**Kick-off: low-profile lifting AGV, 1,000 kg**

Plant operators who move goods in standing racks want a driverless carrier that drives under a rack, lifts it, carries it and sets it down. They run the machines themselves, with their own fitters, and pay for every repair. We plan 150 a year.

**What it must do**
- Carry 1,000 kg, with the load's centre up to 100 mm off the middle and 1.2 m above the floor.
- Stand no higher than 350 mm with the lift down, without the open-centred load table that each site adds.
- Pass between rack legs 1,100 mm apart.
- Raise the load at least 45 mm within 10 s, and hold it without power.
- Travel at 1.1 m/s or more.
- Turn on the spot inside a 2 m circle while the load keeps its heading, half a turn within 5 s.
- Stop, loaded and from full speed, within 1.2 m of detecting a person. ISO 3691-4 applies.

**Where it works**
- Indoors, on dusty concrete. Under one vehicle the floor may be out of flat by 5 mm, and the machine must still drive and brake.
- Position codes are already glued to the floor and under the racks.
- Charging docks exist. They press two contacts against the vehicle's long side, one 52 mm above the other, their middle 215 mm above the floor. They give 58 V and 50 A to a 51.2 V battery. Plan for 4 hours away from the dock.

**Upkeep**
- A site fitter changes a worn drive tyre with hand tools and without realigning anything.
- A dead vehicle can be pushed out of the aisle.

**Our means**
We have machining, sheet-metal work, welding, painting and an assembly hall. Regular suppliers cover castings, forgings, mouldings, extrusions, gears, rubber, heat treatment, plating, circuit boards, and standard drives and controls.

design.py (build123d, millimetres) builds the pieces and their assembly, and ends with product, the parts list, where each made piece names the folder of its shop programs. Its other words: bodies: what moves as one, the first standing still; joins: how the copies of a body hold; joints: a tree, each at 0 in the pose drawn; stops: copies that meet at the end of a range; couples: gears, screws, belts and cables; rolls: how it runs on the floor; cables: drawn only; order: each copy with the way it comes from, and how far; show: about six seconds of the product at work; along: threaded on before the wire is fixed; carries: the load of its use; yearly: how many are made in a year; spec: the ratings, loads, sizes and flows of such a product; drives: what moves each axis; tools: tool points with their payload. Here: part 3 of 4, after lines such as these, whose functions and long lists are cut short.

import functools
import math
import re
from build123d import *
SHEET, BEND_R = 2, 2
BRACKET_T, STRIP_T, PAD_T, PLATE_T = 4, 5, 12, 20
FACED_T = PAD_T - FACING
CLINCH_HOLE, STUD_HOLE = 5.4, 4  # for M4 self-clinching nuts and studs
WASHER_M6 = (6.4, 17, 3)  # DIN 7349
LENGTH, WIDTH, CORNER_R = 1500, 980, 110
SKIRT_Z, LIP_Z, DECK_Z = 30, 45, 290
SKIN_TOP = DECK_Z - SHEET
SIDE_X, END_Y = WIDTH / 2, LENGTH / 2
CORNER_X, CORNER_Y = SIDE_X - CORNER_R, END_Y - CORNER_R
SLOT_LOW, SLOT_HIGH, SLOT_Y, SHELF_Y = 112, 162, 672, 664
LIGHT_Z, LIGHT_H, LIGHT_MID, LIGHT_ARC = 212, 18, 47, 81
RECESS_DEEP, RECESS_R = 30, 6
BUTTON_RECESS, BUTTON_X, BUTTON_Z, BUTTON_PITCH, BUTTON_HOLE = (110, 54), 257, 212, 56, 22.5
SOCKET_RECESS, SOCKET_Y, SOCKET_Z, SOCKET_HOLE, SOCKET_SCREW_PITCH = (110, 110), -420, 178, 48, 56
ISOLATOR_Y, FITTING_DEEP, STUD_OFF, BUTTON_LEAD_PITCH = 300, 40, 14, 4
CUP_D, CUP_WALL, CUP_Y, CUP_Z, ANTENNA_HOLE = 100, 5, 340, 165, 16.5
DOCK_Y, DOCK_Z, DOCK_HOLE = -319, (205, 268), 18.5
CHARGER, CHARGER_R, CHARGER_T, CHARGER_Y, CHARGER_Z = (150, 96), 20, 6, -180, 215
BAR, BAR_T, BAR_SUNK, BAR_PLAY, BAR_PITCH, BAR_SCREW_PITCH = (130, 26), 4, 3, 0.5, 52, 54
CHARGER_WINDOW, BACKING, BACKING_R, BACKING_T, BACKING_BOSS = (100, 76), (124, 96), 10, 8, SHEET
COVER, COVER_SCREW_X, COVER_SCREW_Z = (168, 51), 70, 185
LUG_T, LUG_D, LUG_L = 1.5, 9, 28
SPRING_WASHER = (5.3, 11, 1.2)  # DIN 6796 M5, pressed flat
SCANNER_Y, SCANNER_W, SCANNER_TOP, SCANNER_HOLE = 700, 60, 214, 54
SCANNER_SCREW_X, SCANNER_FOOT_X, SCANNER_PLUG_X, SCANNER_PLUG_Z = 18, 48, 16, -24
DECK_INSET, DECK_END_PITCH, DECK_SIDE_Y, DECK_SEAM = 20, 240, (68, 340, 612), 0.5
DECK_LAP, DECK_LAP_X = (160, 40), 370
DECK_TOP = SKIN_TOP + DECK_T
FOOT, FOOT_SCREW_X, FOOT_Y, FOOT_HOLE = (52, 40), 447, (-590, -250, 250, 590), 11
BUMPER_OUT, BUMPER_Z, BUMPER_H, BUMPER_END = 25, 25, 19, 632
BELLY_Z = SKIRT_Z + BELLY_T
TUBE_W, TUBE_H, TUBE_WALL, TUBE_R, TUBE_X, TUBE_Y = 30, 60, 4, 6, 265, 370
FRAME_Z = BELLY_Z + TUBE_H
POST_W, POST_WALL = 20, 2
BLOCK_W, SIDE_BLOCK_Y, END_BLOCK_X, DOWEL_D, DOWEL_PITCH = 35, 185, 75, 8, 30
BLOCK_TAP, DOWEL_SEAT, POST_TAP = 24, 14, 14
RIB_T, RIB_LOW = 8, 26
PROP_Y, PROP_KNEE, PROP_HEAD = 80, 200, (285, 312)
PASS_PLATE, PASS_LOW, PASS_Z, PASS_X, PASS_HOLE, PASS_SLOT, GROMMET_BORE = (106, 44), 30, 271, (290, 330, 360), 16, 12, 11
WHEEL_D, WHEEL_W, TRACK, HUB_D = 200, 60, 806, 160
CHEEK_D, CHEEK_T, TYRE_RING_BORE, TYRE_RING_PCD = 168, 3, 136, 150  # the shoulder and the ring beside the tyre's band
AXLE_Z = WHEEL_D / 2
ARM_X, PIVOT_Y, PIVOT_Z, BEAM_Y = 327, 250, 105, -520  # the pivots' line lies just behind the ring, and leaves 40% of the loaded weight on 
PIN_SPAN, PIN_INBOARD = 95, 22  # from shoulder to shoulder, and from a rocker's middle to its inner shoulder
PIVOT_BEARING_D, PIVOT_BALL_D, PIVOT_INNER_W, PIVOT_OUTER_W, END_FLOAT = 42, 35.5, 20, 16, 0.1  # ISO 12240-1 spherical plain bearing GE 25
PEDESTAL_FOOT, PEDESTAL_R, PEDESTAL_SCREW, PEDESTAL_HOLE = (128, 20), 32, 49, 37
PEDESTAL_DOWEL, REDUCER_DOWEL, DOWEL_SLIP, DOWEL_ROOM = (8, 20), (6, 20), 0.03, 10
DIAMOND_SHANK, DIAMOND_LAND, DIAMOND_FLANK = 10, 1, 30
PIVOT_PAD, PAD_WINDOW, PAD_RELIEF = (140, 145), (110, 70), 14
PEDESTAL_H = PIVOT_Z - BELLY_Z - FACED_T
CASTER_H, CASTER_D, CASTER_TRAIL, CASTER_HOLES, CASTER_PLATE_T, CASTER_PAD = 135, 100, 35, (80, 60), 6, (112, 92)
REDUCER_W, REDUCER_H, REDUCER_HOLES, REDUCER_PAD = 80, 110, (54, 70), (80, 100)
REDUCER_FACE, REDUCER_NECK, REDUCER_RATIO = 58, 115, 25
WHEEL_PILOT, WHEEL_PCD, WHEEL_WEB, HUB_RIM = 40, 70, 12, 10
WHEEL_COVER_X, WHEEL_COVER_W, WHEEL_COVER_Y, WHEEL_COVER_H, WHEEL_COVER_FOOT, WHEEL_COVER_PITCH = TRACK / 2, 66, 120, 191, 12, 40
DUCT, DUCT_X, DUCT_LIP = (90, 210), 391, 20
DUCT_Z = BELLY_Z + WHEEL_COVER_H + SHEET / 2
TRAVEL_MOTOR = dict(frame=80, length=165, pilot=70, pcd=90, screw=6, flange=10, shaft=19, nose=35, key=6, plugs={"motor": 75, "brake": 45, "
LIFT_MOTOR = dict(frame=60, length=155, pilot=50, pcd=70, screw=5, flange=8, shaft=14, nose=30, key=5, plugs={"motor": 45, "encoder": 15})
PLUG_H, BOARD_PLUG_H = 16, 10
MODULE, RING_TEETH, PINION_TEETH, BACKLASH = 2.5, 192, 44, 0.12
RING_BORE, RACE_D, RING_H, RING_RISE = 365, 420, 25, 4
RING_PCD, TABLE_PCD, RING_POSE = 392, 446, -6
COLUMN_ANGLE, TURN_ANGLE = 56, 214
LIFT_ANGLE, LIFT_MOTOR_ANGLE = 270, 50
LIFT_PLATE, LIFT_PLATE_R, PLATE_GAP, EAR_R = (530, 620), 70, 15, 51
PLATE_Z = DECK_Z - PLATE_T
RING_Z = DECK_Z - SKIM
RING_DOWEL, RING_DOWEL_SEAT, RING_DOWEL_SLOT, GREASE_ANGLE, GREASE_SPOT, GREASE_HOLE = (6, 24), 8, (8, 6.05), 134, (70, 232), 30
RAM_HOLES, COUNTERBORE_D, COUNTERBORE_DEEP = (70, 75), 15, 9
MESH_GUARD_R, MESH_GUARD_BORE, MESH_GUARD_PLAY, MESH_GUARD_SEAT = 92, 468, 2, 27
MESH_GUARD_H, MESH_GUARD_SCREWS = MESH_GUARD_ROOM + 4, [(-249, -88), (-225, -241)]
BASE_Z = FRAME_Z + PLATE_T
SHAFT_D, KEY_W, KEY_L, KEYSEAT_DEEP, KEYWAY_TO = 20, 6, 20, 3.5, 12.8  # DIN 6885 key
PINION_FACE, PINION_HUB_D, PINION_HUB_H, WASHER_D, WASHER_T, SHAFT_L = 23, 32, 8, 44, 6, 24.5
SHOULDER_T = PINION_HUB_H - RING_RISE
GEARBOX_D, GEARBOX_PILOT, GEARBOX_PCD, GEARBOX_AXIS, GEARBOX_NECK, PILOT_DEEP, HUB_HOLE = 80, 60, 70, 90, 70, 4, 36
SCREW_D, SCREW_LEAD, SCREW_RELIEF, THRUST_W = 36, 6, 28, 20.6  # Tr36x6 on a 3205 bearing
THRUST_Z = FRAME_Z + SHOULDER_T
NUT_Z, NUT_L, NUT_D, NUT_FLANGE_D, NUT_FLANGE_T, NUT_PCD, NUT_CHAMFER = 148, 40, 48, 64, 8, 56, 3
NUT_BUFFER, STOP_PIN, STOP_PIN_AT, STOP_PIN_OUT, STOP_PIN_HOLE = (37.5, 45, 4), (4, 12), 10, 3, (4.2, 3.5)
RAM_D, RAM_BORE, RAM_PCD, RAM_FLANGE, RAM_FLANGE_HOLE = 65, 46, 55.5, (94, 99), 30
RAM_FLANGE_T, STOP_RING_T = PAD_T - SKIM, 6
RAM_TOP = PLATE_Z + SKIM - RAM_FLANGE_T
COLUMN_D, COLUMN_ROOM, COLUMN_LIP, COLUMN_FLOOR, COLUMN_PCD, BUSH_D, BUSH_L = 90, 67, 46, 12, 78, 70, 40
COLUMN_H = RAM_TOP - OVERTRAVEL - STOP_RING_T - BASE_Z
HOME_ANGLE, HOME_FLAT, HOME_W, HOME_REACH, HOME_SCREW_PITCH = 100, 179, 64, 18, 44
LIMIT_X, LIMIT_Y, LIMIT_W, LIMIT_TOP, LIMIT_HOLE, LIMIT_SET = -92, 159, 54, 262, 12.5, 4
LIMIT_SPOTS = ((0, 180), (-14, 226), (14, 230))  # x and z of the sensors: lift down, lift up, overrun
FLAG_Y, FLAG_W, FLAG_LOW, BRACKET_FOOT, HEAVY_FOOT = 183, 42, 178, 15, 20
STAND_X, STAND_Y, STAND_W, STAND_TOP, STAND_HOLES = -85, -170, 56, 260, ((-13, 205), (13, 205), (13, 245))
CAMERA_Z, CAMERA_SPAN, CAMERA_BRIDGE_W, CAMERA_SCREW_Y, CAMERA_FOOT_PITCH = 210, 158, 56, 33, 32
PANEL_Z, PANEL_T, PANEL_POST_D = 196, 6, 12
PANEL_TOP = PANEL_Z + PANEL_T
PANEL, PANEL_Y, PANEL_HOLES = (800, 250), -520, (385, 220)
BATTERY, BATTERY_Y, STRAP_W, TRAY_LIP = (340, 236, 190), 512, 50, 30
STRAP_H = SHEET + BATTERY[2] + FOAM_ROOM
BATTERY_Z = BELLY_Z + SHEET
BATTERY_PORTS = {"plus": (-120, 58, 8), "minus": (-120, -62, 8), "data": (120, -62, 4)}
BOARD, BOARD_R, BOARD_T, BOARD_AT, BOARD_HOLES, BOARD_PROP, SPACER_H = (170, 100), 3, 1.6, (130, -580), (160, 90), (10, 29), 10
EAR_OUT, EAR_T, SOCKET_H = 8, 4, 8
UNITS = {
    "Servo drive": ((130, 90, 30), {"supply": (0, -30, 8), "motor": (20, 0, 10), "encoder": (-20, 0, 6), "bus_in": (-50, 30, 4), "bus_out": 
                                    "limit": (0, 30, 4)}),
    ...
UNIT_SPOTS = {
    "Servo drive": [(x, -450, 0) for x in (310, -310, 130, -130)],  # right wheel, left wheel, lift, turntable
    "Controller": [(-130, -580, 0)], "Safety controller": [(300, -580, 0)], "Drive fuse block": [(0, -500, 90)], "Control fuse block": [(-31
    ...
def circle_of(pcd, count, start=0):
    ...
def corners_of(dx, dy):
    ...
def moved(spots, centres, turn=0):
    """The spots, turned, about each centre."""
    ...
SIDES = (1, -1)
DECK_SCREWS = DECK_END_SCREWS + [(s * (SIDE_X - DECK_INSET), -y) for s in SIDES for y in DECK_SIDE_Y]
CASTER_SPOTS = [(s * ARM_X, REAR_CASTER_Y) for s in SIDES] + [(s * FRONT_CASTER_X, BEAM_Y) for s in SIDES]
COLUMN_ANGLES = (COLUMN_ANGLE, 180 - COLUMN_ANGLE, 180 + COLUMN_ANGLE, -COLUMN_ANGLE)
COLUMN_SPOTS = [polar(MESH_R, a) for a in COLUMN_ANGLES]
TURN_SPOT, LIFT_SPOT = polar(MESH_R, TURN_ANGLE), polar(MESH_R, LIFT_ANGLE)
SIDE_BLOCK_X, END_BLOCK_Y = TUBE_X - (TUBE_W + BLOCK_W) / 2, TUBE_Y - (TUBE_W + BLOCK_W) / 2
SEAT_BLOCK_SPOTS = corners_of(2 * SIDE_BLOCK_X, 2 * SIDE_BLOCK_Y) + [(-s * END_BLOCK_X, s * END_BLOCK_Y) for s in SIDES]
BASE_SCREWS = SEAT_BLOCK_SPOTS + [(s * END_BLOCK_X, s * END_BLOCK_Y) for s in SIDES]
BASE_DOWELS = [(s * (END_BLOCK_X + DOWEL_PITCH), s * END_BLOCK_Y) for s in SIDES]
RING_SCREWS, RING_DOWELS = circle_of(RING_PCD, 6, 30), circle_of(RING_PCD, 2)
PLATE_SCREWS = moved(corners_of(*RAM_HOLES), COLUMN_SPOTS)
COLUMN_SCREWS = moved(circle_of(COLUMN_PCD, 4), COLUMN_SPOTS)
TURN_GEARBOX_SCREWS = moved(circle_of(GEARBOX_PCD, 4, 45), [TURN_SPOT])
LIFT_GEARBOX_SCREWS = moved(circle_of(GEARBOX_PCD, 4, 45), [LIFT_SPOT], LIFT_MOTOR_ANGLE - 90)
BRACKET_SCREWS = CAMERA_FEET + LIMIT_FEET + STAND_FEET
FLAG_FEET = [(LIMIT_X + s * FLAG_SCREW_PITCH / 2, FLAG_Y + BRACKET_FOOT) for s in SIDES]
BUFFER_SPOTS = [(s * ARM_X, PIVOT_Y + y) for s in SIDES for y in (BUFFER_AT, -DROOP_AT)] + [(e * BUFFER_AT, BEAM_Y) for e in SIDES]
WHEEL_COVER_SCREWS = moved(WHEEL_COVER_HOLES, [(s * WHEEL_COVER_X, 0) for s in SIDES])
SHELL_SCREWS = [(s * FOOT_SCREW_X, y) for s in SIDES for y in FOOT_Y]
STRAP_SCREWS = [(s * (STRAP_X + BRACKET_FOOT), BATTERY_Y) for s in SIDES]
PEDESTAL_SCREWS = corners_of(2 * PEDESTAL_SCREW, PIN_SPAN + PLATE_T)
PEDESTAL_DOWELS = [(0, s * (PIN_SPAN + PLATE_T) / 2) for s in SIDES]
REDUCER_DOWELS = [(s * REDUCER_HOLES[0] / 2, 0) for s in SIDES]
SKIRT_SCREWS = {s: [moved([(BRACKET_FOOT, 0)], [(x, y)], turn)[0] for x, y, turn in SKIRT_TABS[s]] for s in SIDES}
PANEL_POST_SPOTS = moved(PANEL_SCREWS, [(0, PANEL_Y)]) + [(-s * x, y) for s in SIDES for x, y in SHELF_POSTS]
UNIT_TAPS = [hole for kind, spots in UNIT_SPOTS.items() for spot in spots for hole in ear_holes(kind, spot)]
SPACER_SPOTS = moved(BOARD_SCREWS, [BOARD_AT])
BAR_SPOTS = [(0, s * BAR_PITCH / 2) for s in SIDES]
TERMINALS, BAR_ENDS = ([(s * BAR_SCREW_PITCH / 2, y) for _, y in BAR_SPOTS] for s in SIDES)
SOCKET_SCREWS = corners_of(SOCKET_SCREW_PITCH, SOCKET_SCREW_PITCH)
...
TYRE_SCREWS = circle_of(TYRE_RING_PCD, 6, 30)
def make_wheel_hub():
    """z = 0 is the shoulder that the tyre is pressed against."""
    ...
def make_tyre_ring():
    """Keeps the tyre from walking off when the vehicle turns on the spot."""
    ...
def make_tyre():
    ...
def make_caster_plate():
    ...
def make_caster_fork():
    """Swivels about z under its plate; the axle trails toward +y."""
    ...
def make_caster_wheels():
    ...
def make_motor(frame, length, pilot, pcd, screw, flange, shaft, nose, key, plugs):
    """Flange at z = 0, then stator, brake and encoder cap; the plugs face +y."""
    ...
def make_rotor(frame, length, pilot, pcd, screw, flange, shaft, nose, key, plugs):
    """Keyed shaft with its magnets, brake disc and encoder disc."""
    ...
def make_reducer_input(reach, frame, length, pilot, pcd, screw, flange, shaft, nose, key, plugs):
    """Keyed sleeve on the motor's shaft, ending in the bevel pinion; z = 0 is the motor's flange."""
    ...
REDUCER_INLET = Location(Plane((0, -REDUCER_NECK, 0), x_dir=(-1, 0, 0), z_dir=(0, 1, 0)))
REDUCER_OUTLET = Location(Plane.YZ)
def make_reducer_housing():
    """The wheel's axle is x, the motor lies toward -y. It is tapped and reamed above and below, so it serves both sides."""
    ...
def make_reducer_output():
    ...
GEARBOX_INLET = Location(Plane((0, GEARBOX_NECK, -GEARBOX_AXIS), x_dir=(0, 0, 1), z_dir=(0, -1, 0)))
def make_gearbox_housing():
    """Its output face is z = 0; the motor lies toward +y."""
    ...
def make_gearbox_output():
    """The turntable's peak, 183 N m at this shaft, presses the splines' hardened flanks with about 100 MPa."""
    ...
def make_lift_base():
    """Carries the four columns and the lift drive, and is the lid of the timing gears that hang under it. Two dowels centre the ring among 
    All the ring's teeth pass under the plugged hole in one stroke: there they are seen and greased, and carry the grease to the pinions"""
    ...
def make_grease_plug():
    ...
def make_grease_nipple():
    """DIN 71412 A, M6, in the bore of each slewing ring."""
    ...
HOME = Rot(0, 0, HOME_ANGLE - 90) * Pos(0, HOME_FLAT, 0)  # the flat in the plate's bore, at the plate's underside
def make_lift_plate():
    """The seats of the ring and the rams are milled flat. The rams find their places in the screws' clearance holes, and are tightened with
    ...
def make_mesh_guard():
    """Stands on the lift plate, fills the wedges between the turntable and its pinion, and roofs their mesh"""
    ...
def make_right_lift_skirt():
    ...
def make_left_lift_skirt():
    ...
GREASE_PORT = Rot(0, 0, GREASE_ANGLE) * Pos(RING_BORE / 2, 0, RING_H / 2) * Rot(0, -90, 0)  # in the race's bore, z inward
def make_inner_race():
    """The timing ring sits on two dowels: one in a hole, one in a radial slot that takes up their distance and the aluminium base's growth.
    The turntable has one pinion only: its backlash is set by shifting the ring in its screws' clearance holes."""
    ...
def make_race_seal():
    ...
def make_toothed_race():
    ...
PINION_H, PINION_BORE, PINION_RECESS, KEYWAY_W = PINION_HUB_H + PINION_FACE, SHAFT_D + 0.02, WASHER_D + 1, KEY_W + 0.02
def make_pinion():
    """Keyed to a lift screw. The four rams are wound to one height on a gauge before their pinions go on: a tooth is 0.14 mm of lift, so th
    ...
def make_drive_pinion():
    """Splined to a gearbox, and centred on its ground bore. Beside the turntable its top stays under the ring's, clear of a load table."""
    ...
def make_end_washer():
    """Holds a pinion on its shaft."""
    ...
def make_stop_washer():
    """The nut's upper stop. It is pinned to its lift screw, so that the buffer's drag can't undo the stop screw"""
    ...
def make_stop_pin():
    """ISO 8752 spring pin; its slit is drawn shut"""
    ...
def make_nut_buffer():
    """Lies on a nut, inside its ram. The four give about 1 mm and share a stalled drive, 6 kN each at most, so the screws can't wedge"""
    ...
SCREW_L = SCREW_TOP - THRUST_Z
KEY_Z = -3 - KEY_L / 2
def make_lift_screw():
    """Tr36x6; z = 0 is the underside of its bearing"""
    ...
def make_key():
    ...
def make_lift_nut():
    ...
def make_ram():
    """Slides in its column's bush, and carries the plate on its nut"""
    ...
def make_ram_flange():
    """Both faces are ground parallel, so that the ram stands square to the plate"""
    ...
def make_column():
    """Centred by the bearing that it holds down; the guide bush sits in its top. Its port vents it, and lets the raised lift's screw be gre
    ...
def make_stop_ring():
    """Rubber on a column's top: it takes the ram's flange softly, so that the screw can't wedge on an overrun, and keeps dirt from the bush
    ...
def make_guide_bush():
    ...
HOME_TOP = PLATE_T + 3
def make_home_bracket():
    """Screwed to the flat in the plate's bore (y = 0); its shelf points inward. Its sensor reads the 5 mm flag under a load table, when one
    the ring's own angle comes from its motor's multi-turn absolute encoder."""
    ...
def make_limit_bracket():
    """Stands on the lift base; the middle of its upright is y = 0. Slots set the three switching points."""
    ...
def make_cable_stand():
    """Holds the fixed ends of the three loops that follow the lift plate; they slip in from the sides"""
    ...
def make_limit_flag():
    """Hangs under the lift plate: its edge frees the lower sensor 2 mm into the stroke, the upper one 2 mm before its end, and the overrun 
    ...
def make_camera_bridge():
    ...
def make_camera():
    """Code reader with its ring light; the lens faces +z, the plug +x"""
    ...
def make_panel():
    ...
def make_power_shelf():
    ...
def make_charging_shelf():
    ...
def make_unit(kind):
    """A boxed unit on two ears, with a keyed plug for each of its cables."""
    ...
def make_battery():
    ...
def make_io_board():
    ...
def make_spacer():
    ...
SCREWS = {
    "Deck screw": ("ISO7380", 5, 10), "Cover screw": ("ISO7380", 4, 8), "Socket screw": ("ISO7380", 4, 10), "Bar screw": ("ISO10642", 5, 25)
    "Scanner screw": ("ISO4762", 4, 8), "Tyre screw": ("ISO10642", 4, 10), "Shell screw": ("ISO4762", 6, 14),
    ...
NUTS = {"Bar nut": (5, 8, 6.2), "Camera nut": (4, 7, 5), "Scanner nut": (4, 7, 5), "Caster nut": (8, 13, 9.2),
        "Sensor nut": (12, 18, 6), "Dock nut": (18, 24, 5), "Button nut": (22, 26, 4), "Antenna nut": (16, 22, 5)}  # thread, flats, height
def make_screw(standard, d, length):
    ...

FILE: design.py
def make_nut(d, flats, height):
    with BuildPart() as nut:
        with BuildSketch():
            RegularPolygon(flats / 2, 6, major_radius=False, rotation=90)
            Circle(d / 2, mode=Mode.SUBTRACT)
        extrude(amount=height)
    return nut.part


def make_clinch_nut():
    with BuildPart() as nut:
        rod(7.9, 0, 2)
        rod(CLINCH_HOLE, -0.9, 0)
        holes([(0, 0)], 4)
    return nut.part


def make_stud():
    with BuildPart() as stud:
        rod(STUD_HOLE, 0, 10)
    return stud.part


def make_washer(bore, d, t):
    with BuildPart() as washer:
        rod(d, 0, t)
        holes([(0, 0)], bore)
    return washer.part


def make_dowel(d, length):
    with BuildPart() as dowel:
        rod(d + 0.01, 0, length)
        chamfer(dowel.edges().filter_by(GeomType.CIRCLE), d / 10)
    return dowel.part


def make_diamond_pin(d, length):
    """A round shank, m6, and a head, g6, that is relieved to two lands."""
    slope = math.tan(math.radians(DIAMOND_FLANK))
    tip = (math.sqrt(d ** 2 - DIAMOND_LAND ** 2) + DIAMOND_LAND / slope) / 2
    with BuildPart() as pin:
        rod(d + 0.01, 0, DIAMOND_SHANK)
        rod(d - 0.01, DIAMOND_SHANK, length)
        rims = pin.edges().filter_by(GeomType.CIRCLE).sort_by(Axis.Z)
        chamfer([rims[0], rims[-1]], d / 10)
        with BuildSketch(Plane.XY.offset(DIAMOND_SHANK)):
            Circle(d)
            Polygon((tip * slope, 0), (0, tip), (-tip * slope, 0), (0, -tip), mode=Mode.SUBTRACT)
        extrude(amount=length - DIAMOND_SHANK, mode=Mode.SUBTRACT)
    return pin.part


# ================================================================ where things sit
FLIP, UPRIGHT = Rot(180, 0, 0), Rot(-90, 0, 0)
ENDS = [Rot(0, 0, 0), Rot(0, 0, 180)]


def on_side(y, z, out=0, end=0):
    """On the charging side's outer face, z outward; end=1 turns the place round to the other side."""
    return ENDS[end] * Location(Plane.YZ) * Pos(y, z, SIDE_X + out)


def on_end(x, z, out=0, end=0):
    """On the front's outer face, z outward; end=1 turns the place round to the rear."""
    return ENDS[end] * Location(Plane.XZ) * Pos(x, z, END_Y + out)


def at(spots, z, frame=Pos(), turn=Pos()):
    return [frame * Pos(x, y, z) * turn for x, y in spots]


def meshing(angle, ring_turn):
    """The least turn about z that brings a pinion at that angle into mesh with its ring; it leaves the four lift screws in step."""
    return Rot(0, 0, math.remainder(angle + 180 + 180 / PINION_TEETH + (angle - ring_turn) * RING_TEETH / PINION_TEETH, 360 / PINION_TEETH))


LAMPS = [end * Pos(s * CORNER_X, -CORNER_Y, LIGHT_Z) * Rot(0, 0, s * LIGHT_MID - 90) for end in ENDS for s in SIDES]
BUTTON_TRAYS = [on_end(s * BUTTON_X, BUTTON_Z, -RECESS_DEEP, end) for end in (0, 1) for s in SIDES]
OUTER_BUTTONS = [place * Pos(s * BUTTON_PITCH / 2, 0, 0) for place, s in zip(BUTTON_TRAYS, SIDES * 2)]  # stop, pendant, stop, brake release
INNER_BUTTONS = [place * Pos(-s * BUTTON_PITCH / 2, 0, 0) for place, s in zip(BUTTON_TRAYS, SIDES * 2)]  # reset, start, reset, start
SOCKET_TRAYS = [on_side(SOCKET_Y, SOCKET_Z, -RECESS_DEEP), on_side(-ISOLATOR_Y, SOCKET_Z, -RECESS_DEEP, 1)]
CUPS = [on_side(CUP_Y, CUP_Z, -RECESS_DEEP, end) for end in (0, 1)]
CHARGER_FACE = on_side(CHARGER_Y, CHARGER_Z)
SLEEVES = at(TERMINALS, CHARGER_T - BAR_SUNK, CHARGER_FACE, FLIP)
LUGS = [sleeve * Pos(0, 0, SLEEVE_H) for sleeve in SLEEVES]
DOCKS = [on_side(DOCK_Y, z) for z in DOCK_Z]
SCANNERS = [end * Pos(0, -SCANNER_Y, SCANNER_TOP) for end in ENDS]
SCANNER_FEET = [end * Pos(0, -SCANNER_Y, SLOT_HIGH + SHEET) for end in ENDS]
WIRE_PLATES = [Pos(s * (TUBE_X + POST_W / 2), -TUBE_Y + s * SHEET / 2, PASS_Z) * Rot(0, 0, 90 - 90 * s) * Rot(90, 0, 0) for s in SIDES]

PIVOTS = [Pos(s * ARM_X, PIVOT_Y, PIVOT_Z) * Location(Plane.YZ) for s in SIDES] + [Pos(0, BEAM_Y, PIVOT_Z) * Location(Plane.XZ)]  # z along the pin, y up
PINS = [PIVOTS[0], PIVOTS[1] * Rot(0, 180, 0), PIVOTS[2]]  # a rocker's collar lies outboard
SPANS = [place * Pos(0, 0, PIN_SPAN / 2 - near) for place, near in zip(PINS, (PIN_INBOARD, PIN_INBOARD, PIN_SPAN / 2))]  # midway between the bearings
PIVOT_PADS = [span * UPRIGHT * Pos(0, 0, -PEDESTAL_H) for span in SPANS]
CHEEKS = [span * Rot(0, turn, 0) * Pos(0, 0, -PIN_SPAN / 2) for span in SPANS for turn in (0, 180)]
AXLES = [Pos(s * ARM_X, 0, AXLE_Z) for s in SIDES]
REDUCERS = [axle * Rot(0, turn, 0) for axle, turn in zip(AXLES, (0, 180))]
OUTPUTS = [reducer * REDUCER_OUTLET for reducer in REDUCERS]
WHEELS = [output * Pos(0, 0, REDUCER_FACE - HUB_INSIDE) for output in OUTPUTS]
TRAVEL_MOTORS = [axle * REDUCER_INLET for axle in AXLES]
CASTERS = [Pos(x, y, CASTER_H) for x, y in CASTER_SPOTS]
CASTER_PLATES = [caster * Rot(0, 0, turn) for caster, turn in zip(CASTERS, (0, 0, 90, 90))]

RINGS = [Pos(0, 0, FRAME_Z) * FLIP, Pos(0, 0, RING_Z)]  # timing ring, turntable
LIFT_SCREWS = [Pos(*spot, THRUST_Z) * meshing(angle, 0) for spot, angle in zip(COLUMN_SPOTS, COLUMN_ANGLES)]
GEARBOXES = [Pos(*LIFT_SPOT, BASE_Z) * Rot(0, 0, LIFT_MOTOR_ANGLE - 90) * Rot(0, 180, 0), Pos(*TURN_SPOT, PLATE_Z)]
GEARBOX_SHAFTS = [Pos(*LIFT_SPOT, BASE_Z) * meshing(LIFT_ANGLE, 0) * FLIP, Pos(*TURN_SPOT, PLATE_Z) * meshing(TURN_ANGLE, RING_POSE)]
LIFT_MOTORS = [GEARBOXES[0] * GEARBOX_INLET * Rot(0, 0, 180), GEARBOXES[1] * GEARBOX_INLET * Rot(0, 0, 180)]
PINIONS = [screw * FLIP for screw in LIFT_SCREWS] + [shaft * Pos(0, 0, PLATE_T - SHOULDER_T) for shaft in GEARBOX_SHAFTS]
HOME_SHELF = Pos(0, 0, PLATE_Z) * HOME * Pos(0, -HOME_REACH, HOME_TOP)
LIMIT_SEATS = [Pos(LIMIT_X + x, LIMIT_Y + BRACKET_T / 2, z) * UPRIGHT for x, z in LIMIT_SPOTS]
SENSOR_SEATS = [*LIMIT_SEATS[:2], HOME_SHELF, LIMIT_SEATS[2]]  # lift down, lift up, home, overrun
SENSOR_OUT, SENSOR_L, DOCK_L = 19, 45, 42
CAMERAS = [Pos(0, 0, CAMERA_Z), Pos(0, 0, CAMERA_Z - BRACKET_T) * FLIP]
UNIT_PLACES = {kind: [Pos(x, y, PANEL_TOP) * Rot(0, 0, turn) for x, y, turn in spots] for kind, spots in UNIT_SPOTS.items()}
BOARD_Z = PANEL_TOP + SPACER_H


def put(piece, places):
    return [place * piece for place in places]


def screws(name, places):
    return put(make_screw(*SCREWS[name]), places)


def nuts(name, places):
    return put(make_nut(*NUTS[name]), places)


def units(kind):
    return put(make_unit(kind), UNIT_PLACES[kind])


if __name__ == "__main__":
    both = lambda x: [(s * x, 0) for s in SIDES]
    assembly = Compound(children=[
        # chassis
        Pos(0, 0, SKIRT_Z) * make_belly_plate(),  # Belly plate-1
        *put(make_long_tube(), at(both(TUBE_X), BELLY_Z + TUBE_H / 2, turn=Rot(90, 0, 0))),  # Long tube
        *put(make_cross_tube(), at([(0, -TUBE_Y), (0, TUBE_Y)], BELLY_Z + TUBE_H / 2, turn=Location(Plane.YZ))),  # Cross tube
        *put(make_seat_block(), at(SEAT_BLOCK_SPOTS, FRAME_Z)),  # Seat block

        *put(make_dowel_block(), [end * Pos(END_BLOCK_X, END_BLOCK_Y, FRAME_Z) for end in ENDS]),  # Dowel block
        *put(make_nose_rib(), [Pos(s * (PIVOT_PAD[0] + RIB_T) / 2 + RIB_T / 2, -TUBE_Y - TUBE_W / 2, BELLY_Z) * Rot(0, 0, -90) * Rot(90, 0, 0) for s in SIDES]),  # Nose rib
        *put(make_pivot_rib(), [Pos(0, PIVOT_Y, BELLY_Z) * end * Pos(TUBE_X + TUBE_W / 2, s * (PIVOT_PAD[0] + RIB_T) / 2 + RIB_T / 2, 0) * Rot(90, 0, 0) for end in ENDS for s in SIDES]),  # Pivot rib
        *put(make_pivot_pad(), [pad * Pos(0, 0, -FACED_T) for pad in PIVOT_PADS]),  # Pivot pad
        *put(make_deck_post(), at(corners_of(2 * TUBE_X, 2 * TUBE_Y), (FRAME_Z + SKIN_TOP - POST_W) / 2)),  # Deck post
        *put(make_deck_rail(), at([(0, -TUBE_Y), (0, TUBE_Y)], SKIN_TOP - POST_W / 2, turn=Location(Plane.YZ))),  # Deck rail
        *put(make_deck_prop(), [Pos(0, PROP_Y, 0) * end * Rot(90, 0, 0) for end in ENDS]),  # Deck prop
        Pos(0, 0, BELLY_Z) * make_gear_guard(),  # Gear guard-1
        *put(make_wire_plate(), WIRE_PLATES),  # Wire plate
        *put(make_grommet(SHEET, 3), [plate * Pos(x - TUBE_X - POST_W / 2, 0, 0) for plate in WIRE_PLATES for x in PASS_X]),  # Grommet
        *put(make_panel_post(), at(PANEL_POST_SPOTS, PANEL_Z)),  # Panel post
        *put(make_bumper_rail(), [end * Pos(0, 0, BUMPER_Z) for end in ENDS]),  # Bumper rail
        Pos(0, BATTERY_Y, BELLY_Z) * make_battery_tray(),  # Battery tray-1
        *put(make_bumper(), [end * Pos(0, 0, BUMPER_Z) for end in ENDS]),  # Bumper
        # shell
        on_side(0, 0, -SHEET) * make_charging_side_skin(),  # Charging side skin-1
        on_side(0, 0, -SHEET, 1) * make_switch_side_skin(),  # Switch side skin-1
        *put(make_end_skin(), ENDS),  # End skin
        *put(make_apron(), ENDS),  # Apron
        *put(make_slot_floor(), [end * Pos(0, 0, SLOT_LOW - SHEET) for end in ENDS]),  # Slot floor
        *put(make_slot_roof(), [end * Pos(0, 0, SLOT_HIGH) for end in ENDS]),  # Slot roof
        *put(make_slot_wall(), [on_end(0, SLOT_LOW, SLOT_Y - END_Y - SHEET, end) for end in (0, 1)]),  # Slot wall
        *put(make_button_tray(), [place * Rot(0, 0, 90 - 90 * s) for place, s in zip(BUTTON_TRAYS, SIDES * 2)]),  # Button tray
        *put(make_socket_tray(), SOCKET_TRAYS),  # Socket tray
        *put(make_cup_wall(), CUPS),  # Cup wall
        *put(make_cup_floor(), [cup * Pos(0, 0, -SHEET) for cup in CUPS]),  # Cup floor
        *put(make_end_rim(), [end * Pos(0, 0, SKIN_TOP - STRIP_T) for end in ENDS]),  # End rim
        *put(make_side_rim(), [end * Pos(SIDE_X - DECK_INSET, 0, SKIN_TOP - STRIP_T) * Rot(0, 0, 90) for end in ENDS]),  # Side rim
        *put(make_shell_foot(), [end * Pos(FOOT_SCREW_X, y, BELLY_Z) for end in ENDS for y in FOOT_Y]),  # Shell foot
        *put(make_washer(*WASHER_M6), at(SHELL_SCREWS, BELLY_Z + STRIP_T)),  # Shell washer
        *screws("Shell screw", at(SHELL_SCREWS, BELLY_Z + STRIP_T + WASHER_M6[2])),  # Shell screw
        Pos(0, 0, SKIN_TOP) * make_front_deck(),  # Front deck-1
        Pos(0, 0, SKIN_TOP) * make_rear_deck(),  # Rear deck-1
        *put(make_deck_lap(), at(both(DECK_LAP_X), SKIN_TOP - SHEET)),  # Deck lap
        Pos(0, -LIFT_PLATE[1] / 2 - PLATE_GAP - SHEET / 2, DECK_TOP) * make_deck_lip(),  # Deck lip-1
        *screws("Deck screw", [place for end in ENDS for place in at(DECK_SCREWS, DECK_TOP, end)]),  # Deck screw
        # fittings of the shell
        *put(make_lens(), [lamp * Pos(0, 0, -LIGHT_H / 2) for lamp in LAMPS]),  # Lens
        *put(make_led_strip(), LAMPS),  # LED strip
        *put(make_light_trap(), [end * Pos(0, 0, SLOT_LOW - 2 * SHEET) for end in ENDS]),  # Light trap
        *put(make_clinch_nut(), [on_end(s * COVER_SCREW_X, COVER_SCREW_Z, -SHEET, end) * FLIP for end in (0, 1) for s in SIDES] + [place for seat in SOCKET_TRAYS for place in at(SOCKET_SCREWS, -SHEET, seat, FLIP)]),  # Clinch nut
        *put(make_scanner_cover(), [on_end(0, SLOT_HIGH, 0, end) for end in (0, 1)]),  # Scanner cover
        *screws("Cover screw", [on_end(s * COVER_SCREW_X, COVER_SCREW_Z, SHEET, end) for end in (0, 1) for s in SIDES]),  # Cover screw
        *put(make_scanner(), SCANNERS),  # Scanner
        *put(make_scanner_bracket(), SCANNER_FEET),  # Scanner bracket
        *screws("Scanner screw", [place for scanner in SCANNERS for place in at(both(SCANNER_SCREW_X), SHEET, scanner)]),  # Scanner screw
        *put(make_stud(), [place for foot in SCANNER_FEET for place in at(both(SCANNER_FOOT_X), -SHEET, foot)]),  # Scanner stud
        *nuts("Scanner nut", [place for foot in SCANNER_FEET for place in at(both(SCANNER_FOOT_X), SHEET, foot)]),  # Scanner nut
        *put(make_stop_button(), OUTER_BUTTONS[::2]),  # Stop button
        OUTER_BUTTONS[1] * make_pendant_socket(),  # Pendant socket-1
        OUTER_BUTTONS[3] * make_brake_release(),  # Brake release-1
        *put(make_push_button(), INNER_BUTTONS),  # Push button
        *nuts("Button nut", [place * Pos(0, 0, -SHEET) * FLIP for place in OUTER_BUTTONS + INNER_BUTTONS]),  # Button nut
        SOCKET_TRAYS[0] * make_charging_socket(),  # Charging socket-1
        SOCKET_TRAYS[1] * make_isolator(),  # Isolator-1
        *screws("Socket screw", [place for seat in SOCKET_TRAYS for place in at(SOCKET_SCREWS, 5, seat)]),  # Socket screw
        *put(make_antenna(), CUPS),  # Antenna
        *nuts("Antenna nut", [cup * Pos(0, 0, -SHEET) * FLIP for cup in CUPS]),  # Antenna nut
        *put(make_barrel_sensor(18, DOCK_L), [dock * Pos(0, 0, 5) for dock in DOCKS]),  # Dock sensor
        *nuts("Dock nut", DOCKS + [dock * Pos(0, 0, -SHEET) * FLIP for dock in DOCKS]),  # Dock nut
        CHARGER_FACE * make_charging_plate(),  # Charging plate-1
        CHARGER_FACE * Pos(0, 0, -SHEET - BACKING_T) * make_charging_backing(),  # Charging backing-1
        *put(make_charging_bar(), at(BAR_SPOTS, CHARGER_T - BAR_SUNK, CHARGER_FACE)),  # Charging bar
        *screws("Bar screw", at(BAR_ENDS, CHARGER_T - BAR_SUNK + BAR_T, CHARGER_FACE)),  # Bar screw
        *screws("Terminal screw", at(TERMINALS, CHARGER_T - BAR_SUNK + BAR_T, CHARGER_FACE)),  # Terminal screw
        *put(make_terminal_sleeve(), SLEEVES),  # Terminal sleeve
        *put(make_cable_lug(), LUGS),  # Cable lug
        *put(make_washer(*SPRING_WASHER), [lug * Pos(0, 0, LUG_T) for lug in LUGS]),  # Spring washer
        *nuts("Bar nut", at(BAR_ENDS, -SHEET - BACKING_T, CHARGER_FACE, FLIP) + [lug * Pos(0, 0, LUG_T + SPRING_WASHER[2]) for lug in LUGS]),  # Bar nut
        # running gear
        *put(make_rocker_arm(), [pivot * Pos(0, 0, -PLATE_T / 2) for pivot in PIVOTS[:2]]),  # Rocker arm
        PIVOTS[2] * Pos(0, 0, -PLATE_T / 2) * make_cross_beam(),  # Cross beam-1
        *put(make_reducer_pad(), [axle * Pos(0, 0, REDUCER_H / 2) for axle in AXLES]),  # Reducer pad
        *put(make_caster_pad(), CASTER_PLATES),  # Caster pad
        *put(make_pivot_pin(), PINS[:2]),  # Pivot pin
        PINS[2] * make_beam_pin(),  # Beam pin-1
        *put(make_pivot_bearing(False), [cheek * Pos(0, 0, -PIVOT_INNER_W / 2) for cheek in CHEEKS]),  # Pivot bearing inner
        *put(make_pivot_bearing(True), [cheek * Pos(0, 0, -PIVOT_INNER_W / 2) for cheek in CHEEKS]),  # Pivot bearing outer
        *put(make_pedestal(), [cheek * Pos(0, 0, -PLATE_T) for cheek in CHEEKS]),  # Pedestal
        *screws("Pedestal screw", [place for pad in PIVOT_PADS for place in at(PEDESTAL_SCREWS, PEDESTAL_FOOT[1], pad)]),  # Pedestal screw
        *put(make_dowel(*PEDESTAL_DOWEL), [place for pad in PIVOT_PADS for place in at(PEDESTAL_DOWELS, -FACED_T, pad)]),  # Pedestal dowel
        *put(make_buffer(), at(BUFFER_SPOTS, BELLY_Z)),  # Buffer
        *put(make_reducer_housing(), REDUCERS),  # Reducer housing
        *put(make_reducer_output(), OUTPUTS),  # Reducer output
        *put(make_reducer_input(REDUCER_NECK, **TRAVEL_MOTOR), TRAVEL_MOTORS),  # Reducer input
        *screws("Reducer screw", [place for axle in AXLES for place in at(corners_of(*REDUCER_HOLES), REDUCER_H / 2 + FACED_T, axle)]),  # Reducer screw
        *put(make_dowel(*REDUCER_DOWEL), [axle * Pos(*REDUCER_DOWELS[0], REDUCER_H / 2 + FACED_T) * FLIP for axle in AXLES]),  # Reducer dowel
        *put(make_diamond_pin(*REDUCER_DOWEL), [axle * Pos(*REDUCER_DOWELS[1], REDUCER_H / 2 + FACED_T) * FLIP for axle in AXLES]),  # Diamond pin
        *put(make_motor(**TRAVEL_MOTOR), TRAVEL_MOTORS),  # Travel motor
        *put(make_rotor(**TRAVEL_MOTOR), TRAVEL_MOTORS),  # Travel rotor
        *screws("Travel motor screw", [place for motor in TRAVEL_MOTORS for place in at(circle_of(TRAVEL_MOTOR["pcd"], 4, 45), -TRAVEL_MOTOR["flange"], motor, FLIP)]),  # Travel motor screw
        *put(make_wheel_hub(), WHEELS),  # Wheel hub
        *put(make_tyre(), WHEELS),  # Tyre
        *put(make_tyre_ring(), [wheel * Pos(0, 0, WHEEL_W) for wheel in WHEELS]),  # Tyre ring
        *screws("Tyre screw", [place for wheel in WHEELS for place in at(TYRE_SCREWS, WHEEL_W + CHEEK_T, wheel)]),  # Tyre screw
        *screws("Wheel screw", [place for output in OUTPUTS for place in at(circle_of(WHEEL_PCD, 6), REDUCER_FACE + WHEEL_WEB, output)]),  # Wheel screw
        *put(make_wheel_cover(), at(both(WHEEL_COVER_X), BELLY_Z)),  # Wheel cover
        *put(make_cable_duct(), at(both(DUCT_X), DUCT_Z)),  # Cable duct
        *screws("Wheel cover screw", at(WHEEL_COVER_SCREWS, BELLY_Z + SHEET)),  # Wheel cover screw
        *put(make_caster_plate(), CASTER_PLATES),  # Caster plate
        *put(make_caster_fork(), CASTERS),  # Caster fork
        *put(make_caster_wheels(), [Pos(x, y + CASTER_TRAIL, CASTER_D / 2) * Rot(0, 90, 0) for x, y in CASTER_SPOTS]),  # Caster wheels
        *screws("Caster screw", [place for plate in CASTER_PLATES for place in at(corners_of(*CASTER_HOLES), PAD_T, plate)]),  # Caster screw
        *nuts("Caster nut", [place for plate in CASTER_PLATES for place in at(corners_of(*CASTER_HOLES), -CASTER_PLATE_T, plate, FLIP)]),  # Caster nut
        # lift and turntable
        Pos(0, 0, FRAME_Z) * make_lift_base(),  # Lift base-1
        *put(make_dowel(DOWEL_D, 30), at(BASE_DOWELS, FRAME_Z - DOWEL_SEAT)),  # Dowel
        *put(make_dowel(*RING_DOWEL), at(RING_DOWELS, FRAME_Z - RING_DOWEL_SEAT)),  # Ring dowel
        Pos(*GREASE_SPOT, BASE_Z) * make_grease_plug(),  # Grease plug-1
        *put(make_grease_nipple(), [ring * GREASE_PORT for ring in RINGS]),  # Grease nipple
        *screws("Base screw", at(BASE_SCREWS, BASE_Z)),  # Base screw
        *put(make_inner_race(), RINGS),  # Inner race
        *put(make_race_seal(), RINGS),  # Race seal
        *put(make_toothed_race(), [RINGS[0], RINGS[1] * Rot(0, 0, RING_POSE)]),  # Toothed race
        *screws("Ring screw", [place for ring in RINGS for place in at(RING_SCREWS, RING_H - 9, ring)]),  # Ring screw
        *put(make_lift_screw(), LIFT_SCREWS),  # Lift screw
        *put(make_bearing_ring(THRUST_W, False), LIFT_SCREWS),  # Thrust bearing inner
        *put(make_bearing_ring(THRUST_W, True), at(COLUMN_SPOTS, THRUST_Z)),  # Thrust bearing outer
        *put(make_key(), [screw * Pos(SHAFT_D / 2 - KEYSEAT_DEEP, 0, KEY_Z) for screw in LIFT_SCREWS]),  # Key
        *put(make_pinion(), PINIONS[:4]),  # Pinion
        *put(make_drive_pinion(), PINIONS[4:]),  # Drive pinion
        *put(make_end_washer(), [pinion * Pos(0, 0, PINION_H - WASHER_T) for pinion in PINIONS]),  # End washer
        *put(make_stop_washer(), [screw * Pos(0, 0, SCREW_L) for screw in LIFT_SCREWS]),  # Stop washer
        *put(make_stop_pin(), [screw * Pos(STOP_PIN_AT, 0, SCREW_L + STOP_PIN_OUT) * FLIP for screw in LIFT_SCREWS]),  # Stop pin
        *screws("Pinion screw", [pinion * Pos(0, 0, PINION_H) for pinion in PINIONS]),  # Pinion screw
        *screws("Stop screw", [screw * Pos(0, 0, SCREW_L + WASHER_T) for screw in LIFT_SCREWS]),  # Stop screw
        *put(make_column(), [Pos(*spot, BASE_Z) * Rot(0, 0, 90 * k) for k, spot in enumerate(COLUMN_SPOTS)]),  # Column
        *put(make_guide_bush(), at(COLUMN_SPOTS, BASE_Z + COLUMN_H - BUSH_L)),  # Guide bush
        *put(make_stop_ring(), at(COLUMN_SPOTS, BASE_Z + COLUMN_H)),  # Stop ring
        *screws("Column screw", at(COLUMN_SCREWS, FRAME_Z, turn=FLIP)),  # Column screw
        *put(make_lift_nut(), at(COLUMN_SPOTS, NUT_Z)),  # Lift nut
        *put(make_nut_buffer(), at(COLUMN_SPOTS, NUT_Z + NUT_L)),  # Nut buffer
        *put(make_ram(), at(COLUMN_SPOTS, NUT_Z + NUT_FLANGE_T)),  # Ram
        *screws("Nut screw", at(moved(circle_of(NUT_PCD, 4, 45), COLUMN_SPOTS), NUT_Z, turn=FLIP)),  # Nut screw
        *put(make_ram_flange(), at(COLUMN_SPOTS, RAM_TOP)),  # Ram flange
        *screws("Flange screw", at(moved(circle_of(RAM_PCD, 4), COLUMN_SPOTS), RAM_TOP + RAM_FLANGE_T)),  # Flange screw
        Pos(0, 0, PLATE_Z) * make_lift_plate(),  # Lift plate-1
        *screws("Plate screw", at(PLATE_SCREWS, DECK_Z - COUNTERBORE_DEEP)),  # Plate screw
        Pos(0, 0, PLATE_Z) * make_right_lift_skirt(),  # Right lift skirt-1
        Pos(0, 0, PLATE_Z) * make_left_lift_skirt(),  # Left lift skirt-1
        *screws("Skirt screw", at(SKIRT_SCREWS[1] + SKIRT_SCREWS[-1], PLATE_Z - SHEET, turn=FLIP)),  # Skirt screw
        Pos(0, 0, DECK_Z) * make_mesh_guard(),  # Mesh guard-1
        *screws("Guard screw", at(MESH_GUARD_SCREWS, DECK_Z + MESH_GUARD_SEAT)),  # Guard screw
        GEARBOXES[0] * make_gearbox_housing(),  # Lift gearbox-1
        GEARBOX_SHAFTS[0] * make_gearbox_output(),  # Lift gearbox output-1
        LIFT_MOTORS[0] * make_reducer_input(GEARBOX_NECK, **LIFT_MOTOR),  # Lift gearbox input-1
        GEARBOXES[1] * make_gearbox_housing(),  # Turn gearbox-1
        GEARBOX_SHAFTS[1] * make_gearbox_output(),  # Turn gearbox output-1
        LIFT_MOTORS[1] * make_reducer_input(GEARBOX_NECK, **LIFT_MOTOR),  # Turn gearbox input-1
        *screws("Gearbox screw", at(LIFT_GEARBOX_SCREWS, FRAME_Z, turn=FLIP) + at(TURN_GEARBOX_SCREWS, DECK_Z)),  # Gearbox screw
        *put(make_motor(**LIFT_MOTOR), LIFT_MOTORS),  # Lift motor
        *put(make_rotor(**LIFT_MOTOR), LIFT_MOTORS),  # Lift rotor
        *screws("Lift motor screw", [place for motor in LIFT_MOTORS for place in at(circle_of(LIFT_MOTOR["pcd"], 4, 45), -LIFT_MOTOR["flange"], motor, FLIP)]),  # Lift motor screw
        # sensors of the lift
        Pos(0, 0, PLATE_Z) * HOME * make_home_bracket(),  # Home bracket-1
        *screws("Home screw", [Pos(0, 0, PLATE_Z) * HOME * Pos(s * HOME_SCREW_PITCH / 2, -SHEET, PLATE_T / 2) * Rot(90, 0, 0) for s in SIDES]),  # Home screw
        Pos(LIMIT_X, LIMIT_Y, BASE_Z) * make_limit_bracket(),  # Limit bracket-1
        Pos(LIMIT_X, FLAG_Y, PLATE_Z) * make_limit_flag(),  # Limit flag-1
        *screws("Flag screw", at(FLAG_FEET, PLATE_Z - SHEET, turn=FLIP)),  # Flag screw
        *put(make_barrel_sensor(12, SENSOR_L), [seat * Pos(0, 0, SENSOR_OUT) for seat in SENSOR_SEATS]),  # Proximity sensor
        *nuts("Sensor nut", SENSOR_SEATS + [seat * Pos(0, 0, -t) * FLIP for seat, t in zip(SENSOR_SEATS, (BRACKET_T, BRACKET_T, SHEET, BRACKET_T))]),  # Sensor nut
        Pos(0, 0, BASE_Z) * make_camera_bridge(),  # Camera bridge-1
        Pos(STAND_X, STAND_Y, BASE_Z) * make_cable_stand(),  # Cable stand-1
        *put(make_grommet(BRACKET_T, 1.2), [Pos(STAND_X + x, STAND_Y - BRACKET_T / 2, z) * UPRIGHT for x, z in STAND_HOLES]),  # Stand grommet
        *screws("Bracket screw", at(BRACKET_SCREWS, BASE_Z + BRACKET_T)),  # Bracket screw
        *put(make_camera(), CAMERAS),  # Camera
        *screws("Camera screw", at([(0, s * CAMERA_SCREW_Y) for s in SIDES], CAMERA_Z + EAR_T)),  # Camera screw
        *nuts("Camera nut", at([(0, s * CAMERA_SCREW_Y) for s in SIDES], CAMERA_Z - BRACKET_T - EAR_T, turn=FLIP)),  # Camera nut
        # electrics
        Pos(0, PANEL_Y, PANEL_Z) * make_panel(),  # Panel-1
        Pos(0, 0, PANEL_Z) * make_power_shelf(),  # Power shelf-1
        Pos(0, 0, PANEL_Z) * make_charging_shelf(),  # Charging shelf-1
        *screws("Panel screw", at(PANEL_POST_SPOTS, PANEL_TOP)),  # Panel screw
        *units("Servo drive"),  # Servo drive
        *units("Controller"),  # Controller
        *units("Safety controller"),  # Safety controller
        *units("Drive fuse block"),  # Drive fuse block
        *units("Control fuse block"),  # Control fuse block
        *units("Brake relay"),  # Brake relay
        *units("Terminal block"),  # Terminal block
        *units("Contactor"),  # Contactor
        *units("Fuse holder"),  # Fuse holder
        *units("Precharge relay"),  # Precharge relay
        *units("Wireless client"),  # Wireless client
        *units("Brake battery"),  # Brake battery
        *units("Socket fuse"),  # Socket fuse
        *units("Converter fuse"),  # Converter fuse
        *units("Converter"),  # Converter
        *units("Brake resistor"),  # Brake resistor

        *screws("Unit screw", at(UNIT_TAPS, PANEL_TOP + EAR_T)),  # Unit screw
        *put(make_spacer(), at(SPACER_SPOTS, PANEL_TOP)),  # Spacer
        Pos(*BOARD_AT, BOARD_Z) * make_io_board(),  # IO board-1
        *screws("Board screw", at(SPACER_SPOTS, BOARD_Z + BOARD_T)),  # Board screw
        Pos(0, BATTERY_Y, BATTERY_Z) * make_battery(),  # Battery-1
        Pos(0, BATTERY_Y, BELLY_Z) * make_battery_strap(),  # Battery strap-1
        Pos(0, BATTERY_Y, BELLY_Z + STRAP_H) * make_foam_pad(),  # Foam pad-1
        *screws("Strap screw", at(STRAP_SCREWS, BELLY_Z + SHEET)),  # Strap screw
    ])


# ================================================================ cables
def point(place, x=0, y=0, z=0):
    return [round(v, 3) for v in (place * Pos(x, y, z)).position]


def way(place, axis=(0, 0, 1)):
    return [round(v, 6) for v in (place * Pos(*axis)).position - place.position]


def plug(place, x=0, y=0, z=0, out=(0, 0, 1)):
    """Where a cable leaves a part, and which way."""
    return Vector(point(place, x, y, z)), Vector(way(place, out))


def on_unit(kind, k, name):
    (_, _, height), plugs = UNITS[kind]
    return plug(UNIT_PLACES[kind][k], *plugs[name][:2], height + SOCKET_H)


def on_motor(place, motor, name):
    return plug(place, 0, motor["frame"] / 2 + PLUG_H, motor["plugs"][name] - motor["length"], (0, 1, 0))


def rocker_loop(k, name):
    """A travel motor's cable bows backward above its plug, which leaves slack for the rocker's swing."""
    at_plug, up = on_motor(TRAVEL_MOTORS[k], TRAVEL_MOTOR, name)
    return ("right rocker", "left rocker")[k], (at_plug, up), (at_plug + (0, 12, 50), up)


def behind(place, depth, x=0, y=0):
    return plug(place, x, y, -depth, (0, 0, -1))


drive, contactor, fuse = (functools.partial(on_unit, kind) for kind in ("Servo drive", "Contactor", "Fuse holder"))
controller, radio, safety, converter, drive_bus, control_bus, brake_relay, precharge, socket_fuse, converter_fuse = (functools.partial(on_unit, kind, 0) for kind in (
    "Controller", "Wireless client", "Safety controller", "Converter", "Drive fuse block", "Control fuse block", "Brake relay", "Precharge relay", "Socket fuse", "Converter fuse"))
plus_bus, minus_bus = (functools.partial(on_unit, "Terminal block", k) for k in (0, 1))
battery = lambda name: plug(Pos(0, BATTERY_Y, BATTERY_Z), *BATTERY_PORTS[name][:2], BATTERY[2] + SOCKET_H)
io_board = lambda name: plug(Pos(*BOARD_AT, BOARD_Z), *BOARD_PLUGS[name], BOARD_PLUG_H)
isolator = lambda s: behind(SOCKET_TRAYS[1], FITTING_DEEP, s * STUD_OFF)
hand_socket = lambda name: behind(SOCKET_TRAYS[0], FITTING_DEEP, *SOCKET_PLUGS[name])
charging_bar = lambda k: plug(LUGS[k], LUG_L, 0, LUG_D / 2 + 0.2, (1, 0, 0))
lamp = lambda k: plug(LAMPS[k], CORNER_R - SHEET - 16.2, 0, 8)
scanner = lambda k, s: plug(SCANNERS[k], s * SCANNER_PLUG_X, SCANNER_W / 2 + SOCKET_H, SCANNER_PLUG_Z, (0, 1, 0))
bumper = lambda k: plug(ENDS[k], SIDE_X - 19, -CORNER_Y, BUMPER_Z + BUMPER_H + 6)
camera = lambda k: plug(CAMERAS[k], 25 + SOCKET_H, 0, 20, (1, 0, 0))
proximity = lambda k: behind(SENSOR_SEATS[k], SENSOR_L + 8 - SENSOR_OUT)
dock = lambda k: behind(DOCKS[k], DOCK_L + 3)
antenna = lambda k: behind(CUPS[k], 22)
outer_button, inner_button = (lambda k, s=0: behind(OUTER_BUTTONS[k], FITTING_DEEP, s * BUTTON_LEAD_PITCH)), (lambda k: behind(INNER_BUTTONS[k], FITTING_DEEP))
forward = lambda x, y, z: (Vector(x, y, z), Vector(0, -1, 0))
wire_plate = lambda x: forward(x, 10 - TUBE_Y, PASS_Z)
stand = lambda k: forward(STAND_X + STAND_HOLES[k][0], STAND_Y + 10, STAND_HOLES[k][1])
BEND = 3.1  # radius over diameter


def cable(d, start, end, route, loop=None):
    """A cable on the chassis. route lists its corners by the coordinates that change; a bare letter takes the end's own, and a bare number runs straight out of the plug.
    loop: the moving body and its plug, from which the cable hangs free as far as start."""
    corners = [start[0]]
    for move in route.split():
        changed = {axis: float(value) if value else tuple(end[0])["xyz".index(axis)] for axis, value in re.findall(r"([xyz])([-\d.]*)", move)}
        corners.append(Vector(*(dict(zip("xyz", corners[-1])) | changed).values()) if changed else start[0] + start[1] * float(move))
    corners.append(end[0])
    stations = [start]
    for a, b, c in zip(corners, corners[1:], corners[2:]):
        before, after = (b - a).normalized(), (c - b).normalized()
        reach = BEND * d * math.tan(math.radians(before.get_angle(after) / 2))
        stations += [(b - before * reach, before), (b + after * reach, after)]
    stations.append((end[0], -end[1]))
    stations = [a for a, b in zip(stations, stations[1:]) if (b[0] - a[0]).length > 0.5] + stations[-1:]
    through = [[loop[0], *station] for station in loop[1:]] if loop else []
    through += [["chassis", *station] for station in stations]
    return {"d": d, "finish": "black rubber", "through": [[body, [round(v, 2) for v in at], [round(v, 4) for v in heading]] for body, at, heading in through]}


# Rails
#   Battery bus: LiFePO4 pack, 51.2 V, 50 A and 150 A peak. Plus goes through the 80 A main fuse and the isolator to one single-pole block, minus to the other; 16 mm2 leads. The chassis carries no current.
#     Every branch stays at 16 mm2 as far as its own fuse.
#   Drive bus: 51.2 V, 100 A peak, through two contactors in series to a two-pole block with a 32 A fuse for each drive's 6 mm2 pair and a 40 A one for the brake chopper's.
#     The chopper's 1.5 ohm take 2,400 W at 60 V; a loaded safety stop returns 1,100 W at most, so the bus stays under 60 V even when the BMS has closed the pack to charge.
#     To switch on, contactor 1 closes, the precharge relay fills the drives' 8 mF through 22 ohm for a second (2.3 A), and then contactor 2 closes. The relay has 16 mm2 links and its own 5 A fuse.
#   Charging bars: 58 V, 50 A, through contactor 3 and an 80 A fuse. The safety controller closes that contactor only at rest on the dock, and reads its mirror contact through the coil's four-core cable.
#     Both wheels stay in STO with their brakes on until the contact shows it open, so the vehicle cannot leave with live bars.
#   Hand socket: 58 V, 30 A, through contactor 4 and a 32 A fuse to the battery's side of the isolator. Only the charger's own 24 V, on two pilot pins, closes that contactor;
#     the plug bridges the other two, which holds the drives in STO.
#   24 V, 8 A: the converter, behind a 10 A fuse, feeds the IO board (5 A), the brake relay (3 A) and the four drives' logic (1 A each), so encoders and CAN stay alive in every stop.
#     The IO board fuses controller (2 A), safety controller with scanners and coils (2 A) and wireless client (0.5 A). 5 V, 0.5 A: the board's own regulator.
# Motors
#   Right wheel, left wheel: servo drives 1 and 2, 19 A rated and 53 A peak each, on 4 x 2.5 mm2. Each encoder has its own cable, and each 24 V, 0.5 A brake its own lead to the brake relay.
#   Lift, turntable: servo drives 3 and 4, 18 A rated and 27 A peak each; the motor cable carries the brake from the drive's safe brake output, and each absolute encoder has its own cable.
#   All four hang on the controller's CAN bus.
# Safety
#   Both stop buttons, bumpers, scanners and reset buttons, and the socket's pilot, go to the safety controller. Its cable to each drive carries a stop input, two STO channels and the encoder's signals.
#   From the wheels' speed and direction it picks each scanner's field: 1.5 m ahead at full speed, 0.1 m at a creep, narrow under a rack. A warning field slows the vehicle; the scans go to the controller by Ethernet.
#   Scanner: the drives ramp down at 0.7 m/s2 into the battery (0.86 m and 1.6 s from full speed), and the field keeps its size until that time is up, whatever the encoders say.
#     At rest, or once the ramp is missed, STO falls and the brake relay opens; the brakes alone stop the loaded vehicle at 1.1 m/s2. The contactors stay closed.
#   Stop button or bumper: the same, with STO and brakes after 1.8 s at the latest, and then both contactors open. Their mirror contacts and the brake relay's must fall back before a reset is taken.
#   Brake release: the brake battery reaches both wheel brakes only while the key is held, and only through an NC contact of each stop button and the second mirror contact of contactor 2, all in series.
#     That contactor opens only after a stop; the key's second contact calls such a stop and holds the drives in STO. Letting go of the key, or either stop button, puts the brakes on.
#     It needs no controller and no main battery. The relay's 24 V keeps the brake battery charged.
#   Lift: the drive stops at 50 mm by its encoder. At 52 the overrun sensor, on the drive's own limit input, bars the way up and leaves the way down; at 55 each nut's rubber buffer meets its pinned washer.
# Signals
#   IO board inputs: lift down, lift up, the load table's home flag, two dock sensors, two start buttons, each through an optocoupler. Its outputs: four lamps and the buzzer. RS-485 to the controller.
#   Controller: both cameras (power and data), both scanners, the battery's BMS, the pendant socket, the safety controller's state, and the wireless client with its two antennas. There is no fan.
# The harness stays 12 mm under the deck. Cables that run together are tied into looms, and each loop is tied on both sides of its grommet; ties and their mounts aren't drawn
CABLES = [
    # battery, main fuse and isolator to the battery bus
    cable(8, battery("plus"), fuse(0, "b"), "z270 x-170 x-200y x"),
    cable(8, fuse(0, "a"), isolator(-1), "z270 y420 x-290y380 y z230 x-280z210 z"),
    cable(8, isolator(1), plus_bus("a"), "x-280 z270 x y"),
    cable(8, battery("minus"), minus_bus("c"), "z270 x-190 x-210y x"),
    # through both contactors to the drive bus, the four drives and the brake chopper
    cable(8, plus_bus("c"), contactor(0, "feed"), "z270 y520 x y"),
    cable(8, contactor(0, "load"), contactor(1, "feed"), "z270 x-280 y x"),
    cable(8, contactor(1, "feed"), precharge("feed"), "z268 xy"),
    cable(8, precharge("load"), contactor(1, "load"), "z268 xy"),
    cable(8, contactor(1, "load"), drive_bus("plus"), "z270 y530 y510z262 y490 x-340y470 y310 x-370y280 y-330 x-390y-350 y x-340 x-320z270 x"),
    cable(8, minus_bus("a"), drive_bus("minus"), "z270 x-280 x-300y440 x-340 x-360y460 x-400 y-590 x y"),
    cable(8, drive_bus("drive_1"), drive(0, "supply"), "z270 x140 x170y x"),
    cable(8, drive_bus("drive_2"), drive(1, "supply"), "z270 x-220 x-250y x"),
    cable(8, drive_bus("drive_3"), drive(2, "supply"), "z270 x70 x90y x"),
    cable(8, drive_bus("drive_4"), drive(3, "supply"), "z270 x-60 x-80y x"),
    cable(8, drive_bus("resistor"), on_unit("Brake resistor", 0, "supply"), "z270 x150 x180z254 x y-430 y-410z270 y220 y250z266 y"),
    # charging bars and hand socket
    cable(8, charging_bar(0), contactor(2, "feed"), "y-110 y-90z254 y-70 x420y-30 y400 y420z270 y x"),
    cable(8, contactor(2, "load"), fuse(1, "b"), "z270 y430 x y"),
    cable(8, fuse(1, "a"), plus_bus("e"), "z270 x290 y640 x y"),
    cable(8, charging_bar(1), minus_bus("b"), "y-90 z254 x410 y100 y120z234 y330 y350z218 y390 x190 x170y380 x-190 z270 y x"),
    cable(6, hand_socket("plus"), contactor(3, "feed"), "x400 y-370 z238 y x370 x350z262 x"),
    cable(6, contactor(3, "load"), socket_fuse("b"), "z262 y640 x-220 y530 x y"),
    cable(8, socket_fuse("a"), fuse(0, "a"), "z270 xy"),
    cable(6, hand_socket("minus"), minus_bus("e"), "x400 y-360 z198 x390z218 z y350 x300 x280z262 x260 x240y360 x-200 y x"),
    cable(4, hand_socket("coil"), contactor(3, "coil"), "x370 y-360 z274 y440 y460z258 y x"),
    cable(4, hand_socket("pilot"), safety("pilot"), "x y-390 z266 y"),
    # motors and encoders
    cable(10, wire_plate(PASS_X[1]), drive(0, "motor"), "y", rocker_loop(0, "motor")),
    cable(6, wire_plate(PASS_X[0]), drive(0, "encoder"), "y", rocker_loop(0, "encoder")),
    cable(10, wire_plate(-PASS_X[0]), drive(1, "motor"), "y", rocker_loop(1, "motor")),
    cable(6, wire_plate(-PASS_X[1]), drive(1, "encoder"), "y", rocker_loop(1, "encoder")),
    cable(10, on_motor(LIFT_MOTORS[0], LIFT_MOTOR, "motor"), drive(2, "motor"), "35 z130 y-380 x z271 y"),
    cable(6, on_motor(LIFT_MOTORS[0], LIFT_MOTOR, "encoder"), drive(2, "encoder"), "20 z160 y-380 z190 xz210 z262 y"),
    cable(10, stand(0), drive(3, "motor"), "y-180 xy-200 y-350 y-400z271 y", ("lift", on_motor(LIFT_MOTORS[1], LIFT_MOTOR, "motor"))),
    cable(6, stand(1), drive(3, "encoder"), "y-390 x z262 y", ("lift", on_motor(LIFT_MOTORS[1], LIFT_MOTOR, "encoder"))),
    # the wheels' brakes and their release
    cable(4, wire_plate(PASS_X[2]), brake_relay("right"), "y-490 x330 x310z270 x290 y-590 x10 x-10y x", rocker_loop(0, "brake")),
    cable(4, wire_plate(-PASS_X[2]), brake_relay("left"), "y-470 y-490z270 y-560 y-580z258 y x", rocker_loop(1, "brake")),
    cable(4, safety("brakes"), brake_relay("control"), "z262 x10 x-20y x-110 x-130z266 x"),
    cable(4, outer_button(3), brake_relay("key"), "y650 z250 x-220 x-240y640 x-380 y-110 x-410y-140 y-160 y-180z258 y-430 y-450z266 y x"),
    cable(4, on_unit("Brake battery", 0, "out"), outer_button(3, -1), "z262 x z"),
    cable(4, outer_button(3, 1), outer_button(2, -1), "y650 z246 x-220 z x"),
    cable(4, outer_button(2, 1), contactor(1, "aux_in"), "y660 z258 y640 xy620 y"),
    cable(4, contactor(1, "aux_out"), outer_button(0, 1), "z262 x-410 y490 y470z270 y-630 x70 x100y-650 x z"),
    cable(4, outer_button(0, -1), brake_relay("battery"), "y-660 z258 x y"),
    # 24 V
    cable(8, plus_bus("b"), converter_fuse("a"), "z270 xy"),
    cable(4, converter_fuse("b"), converter("plus"), "z258 y350 x-310 x-290z254 x-240 x-220y360 x230 y390 x290 x310z258 x y"),
    cable(4, minus_bus("d"), converter("minus"), "z262 x-210 y400 y380z250 y360 x250 x280y x320 x340z258 x"),
    cable(6, converter("out"), control_bus("supply"), "z262 x390 y-410 x140 y-470 x50 x30z266 x y"),
    cable(6, control_bus("board"), io_board("supply"), "z270 x-230 x-210y-530 x150 x170z262 x y"),
    cable(4, control_bus("brakes"), brake_relay("supply"), "z262 x-350 y x"),
    cable(4, control_bus("drive_1"), drive(0, "logic"), "z258 y-510 y-490z254 y-470 x170 x190y x"),
    cable(4, control_bus("drive_2"), drive(1, "logic"), "z258 x-310 y x"),
    cable(4, control_bus("drive_3"), drive(2, "logic"), "z258 y-470 x40 x60y x"),
    cable(4, control_bus("drive_4"), drive(3, "logic"), "z258 x y"),
    cable(4, io_board("controller"), controller("board"), "z262 x0 x-20y x"),
    cable(4, io_board("radio"), radio("supply"), "z254 x-200 x-230y-590 x-390 y-340 x-360y-310 y x"),
    cable(4, io_board("safety"), safety("supply"), "z250 x250 x270z274 x y"),
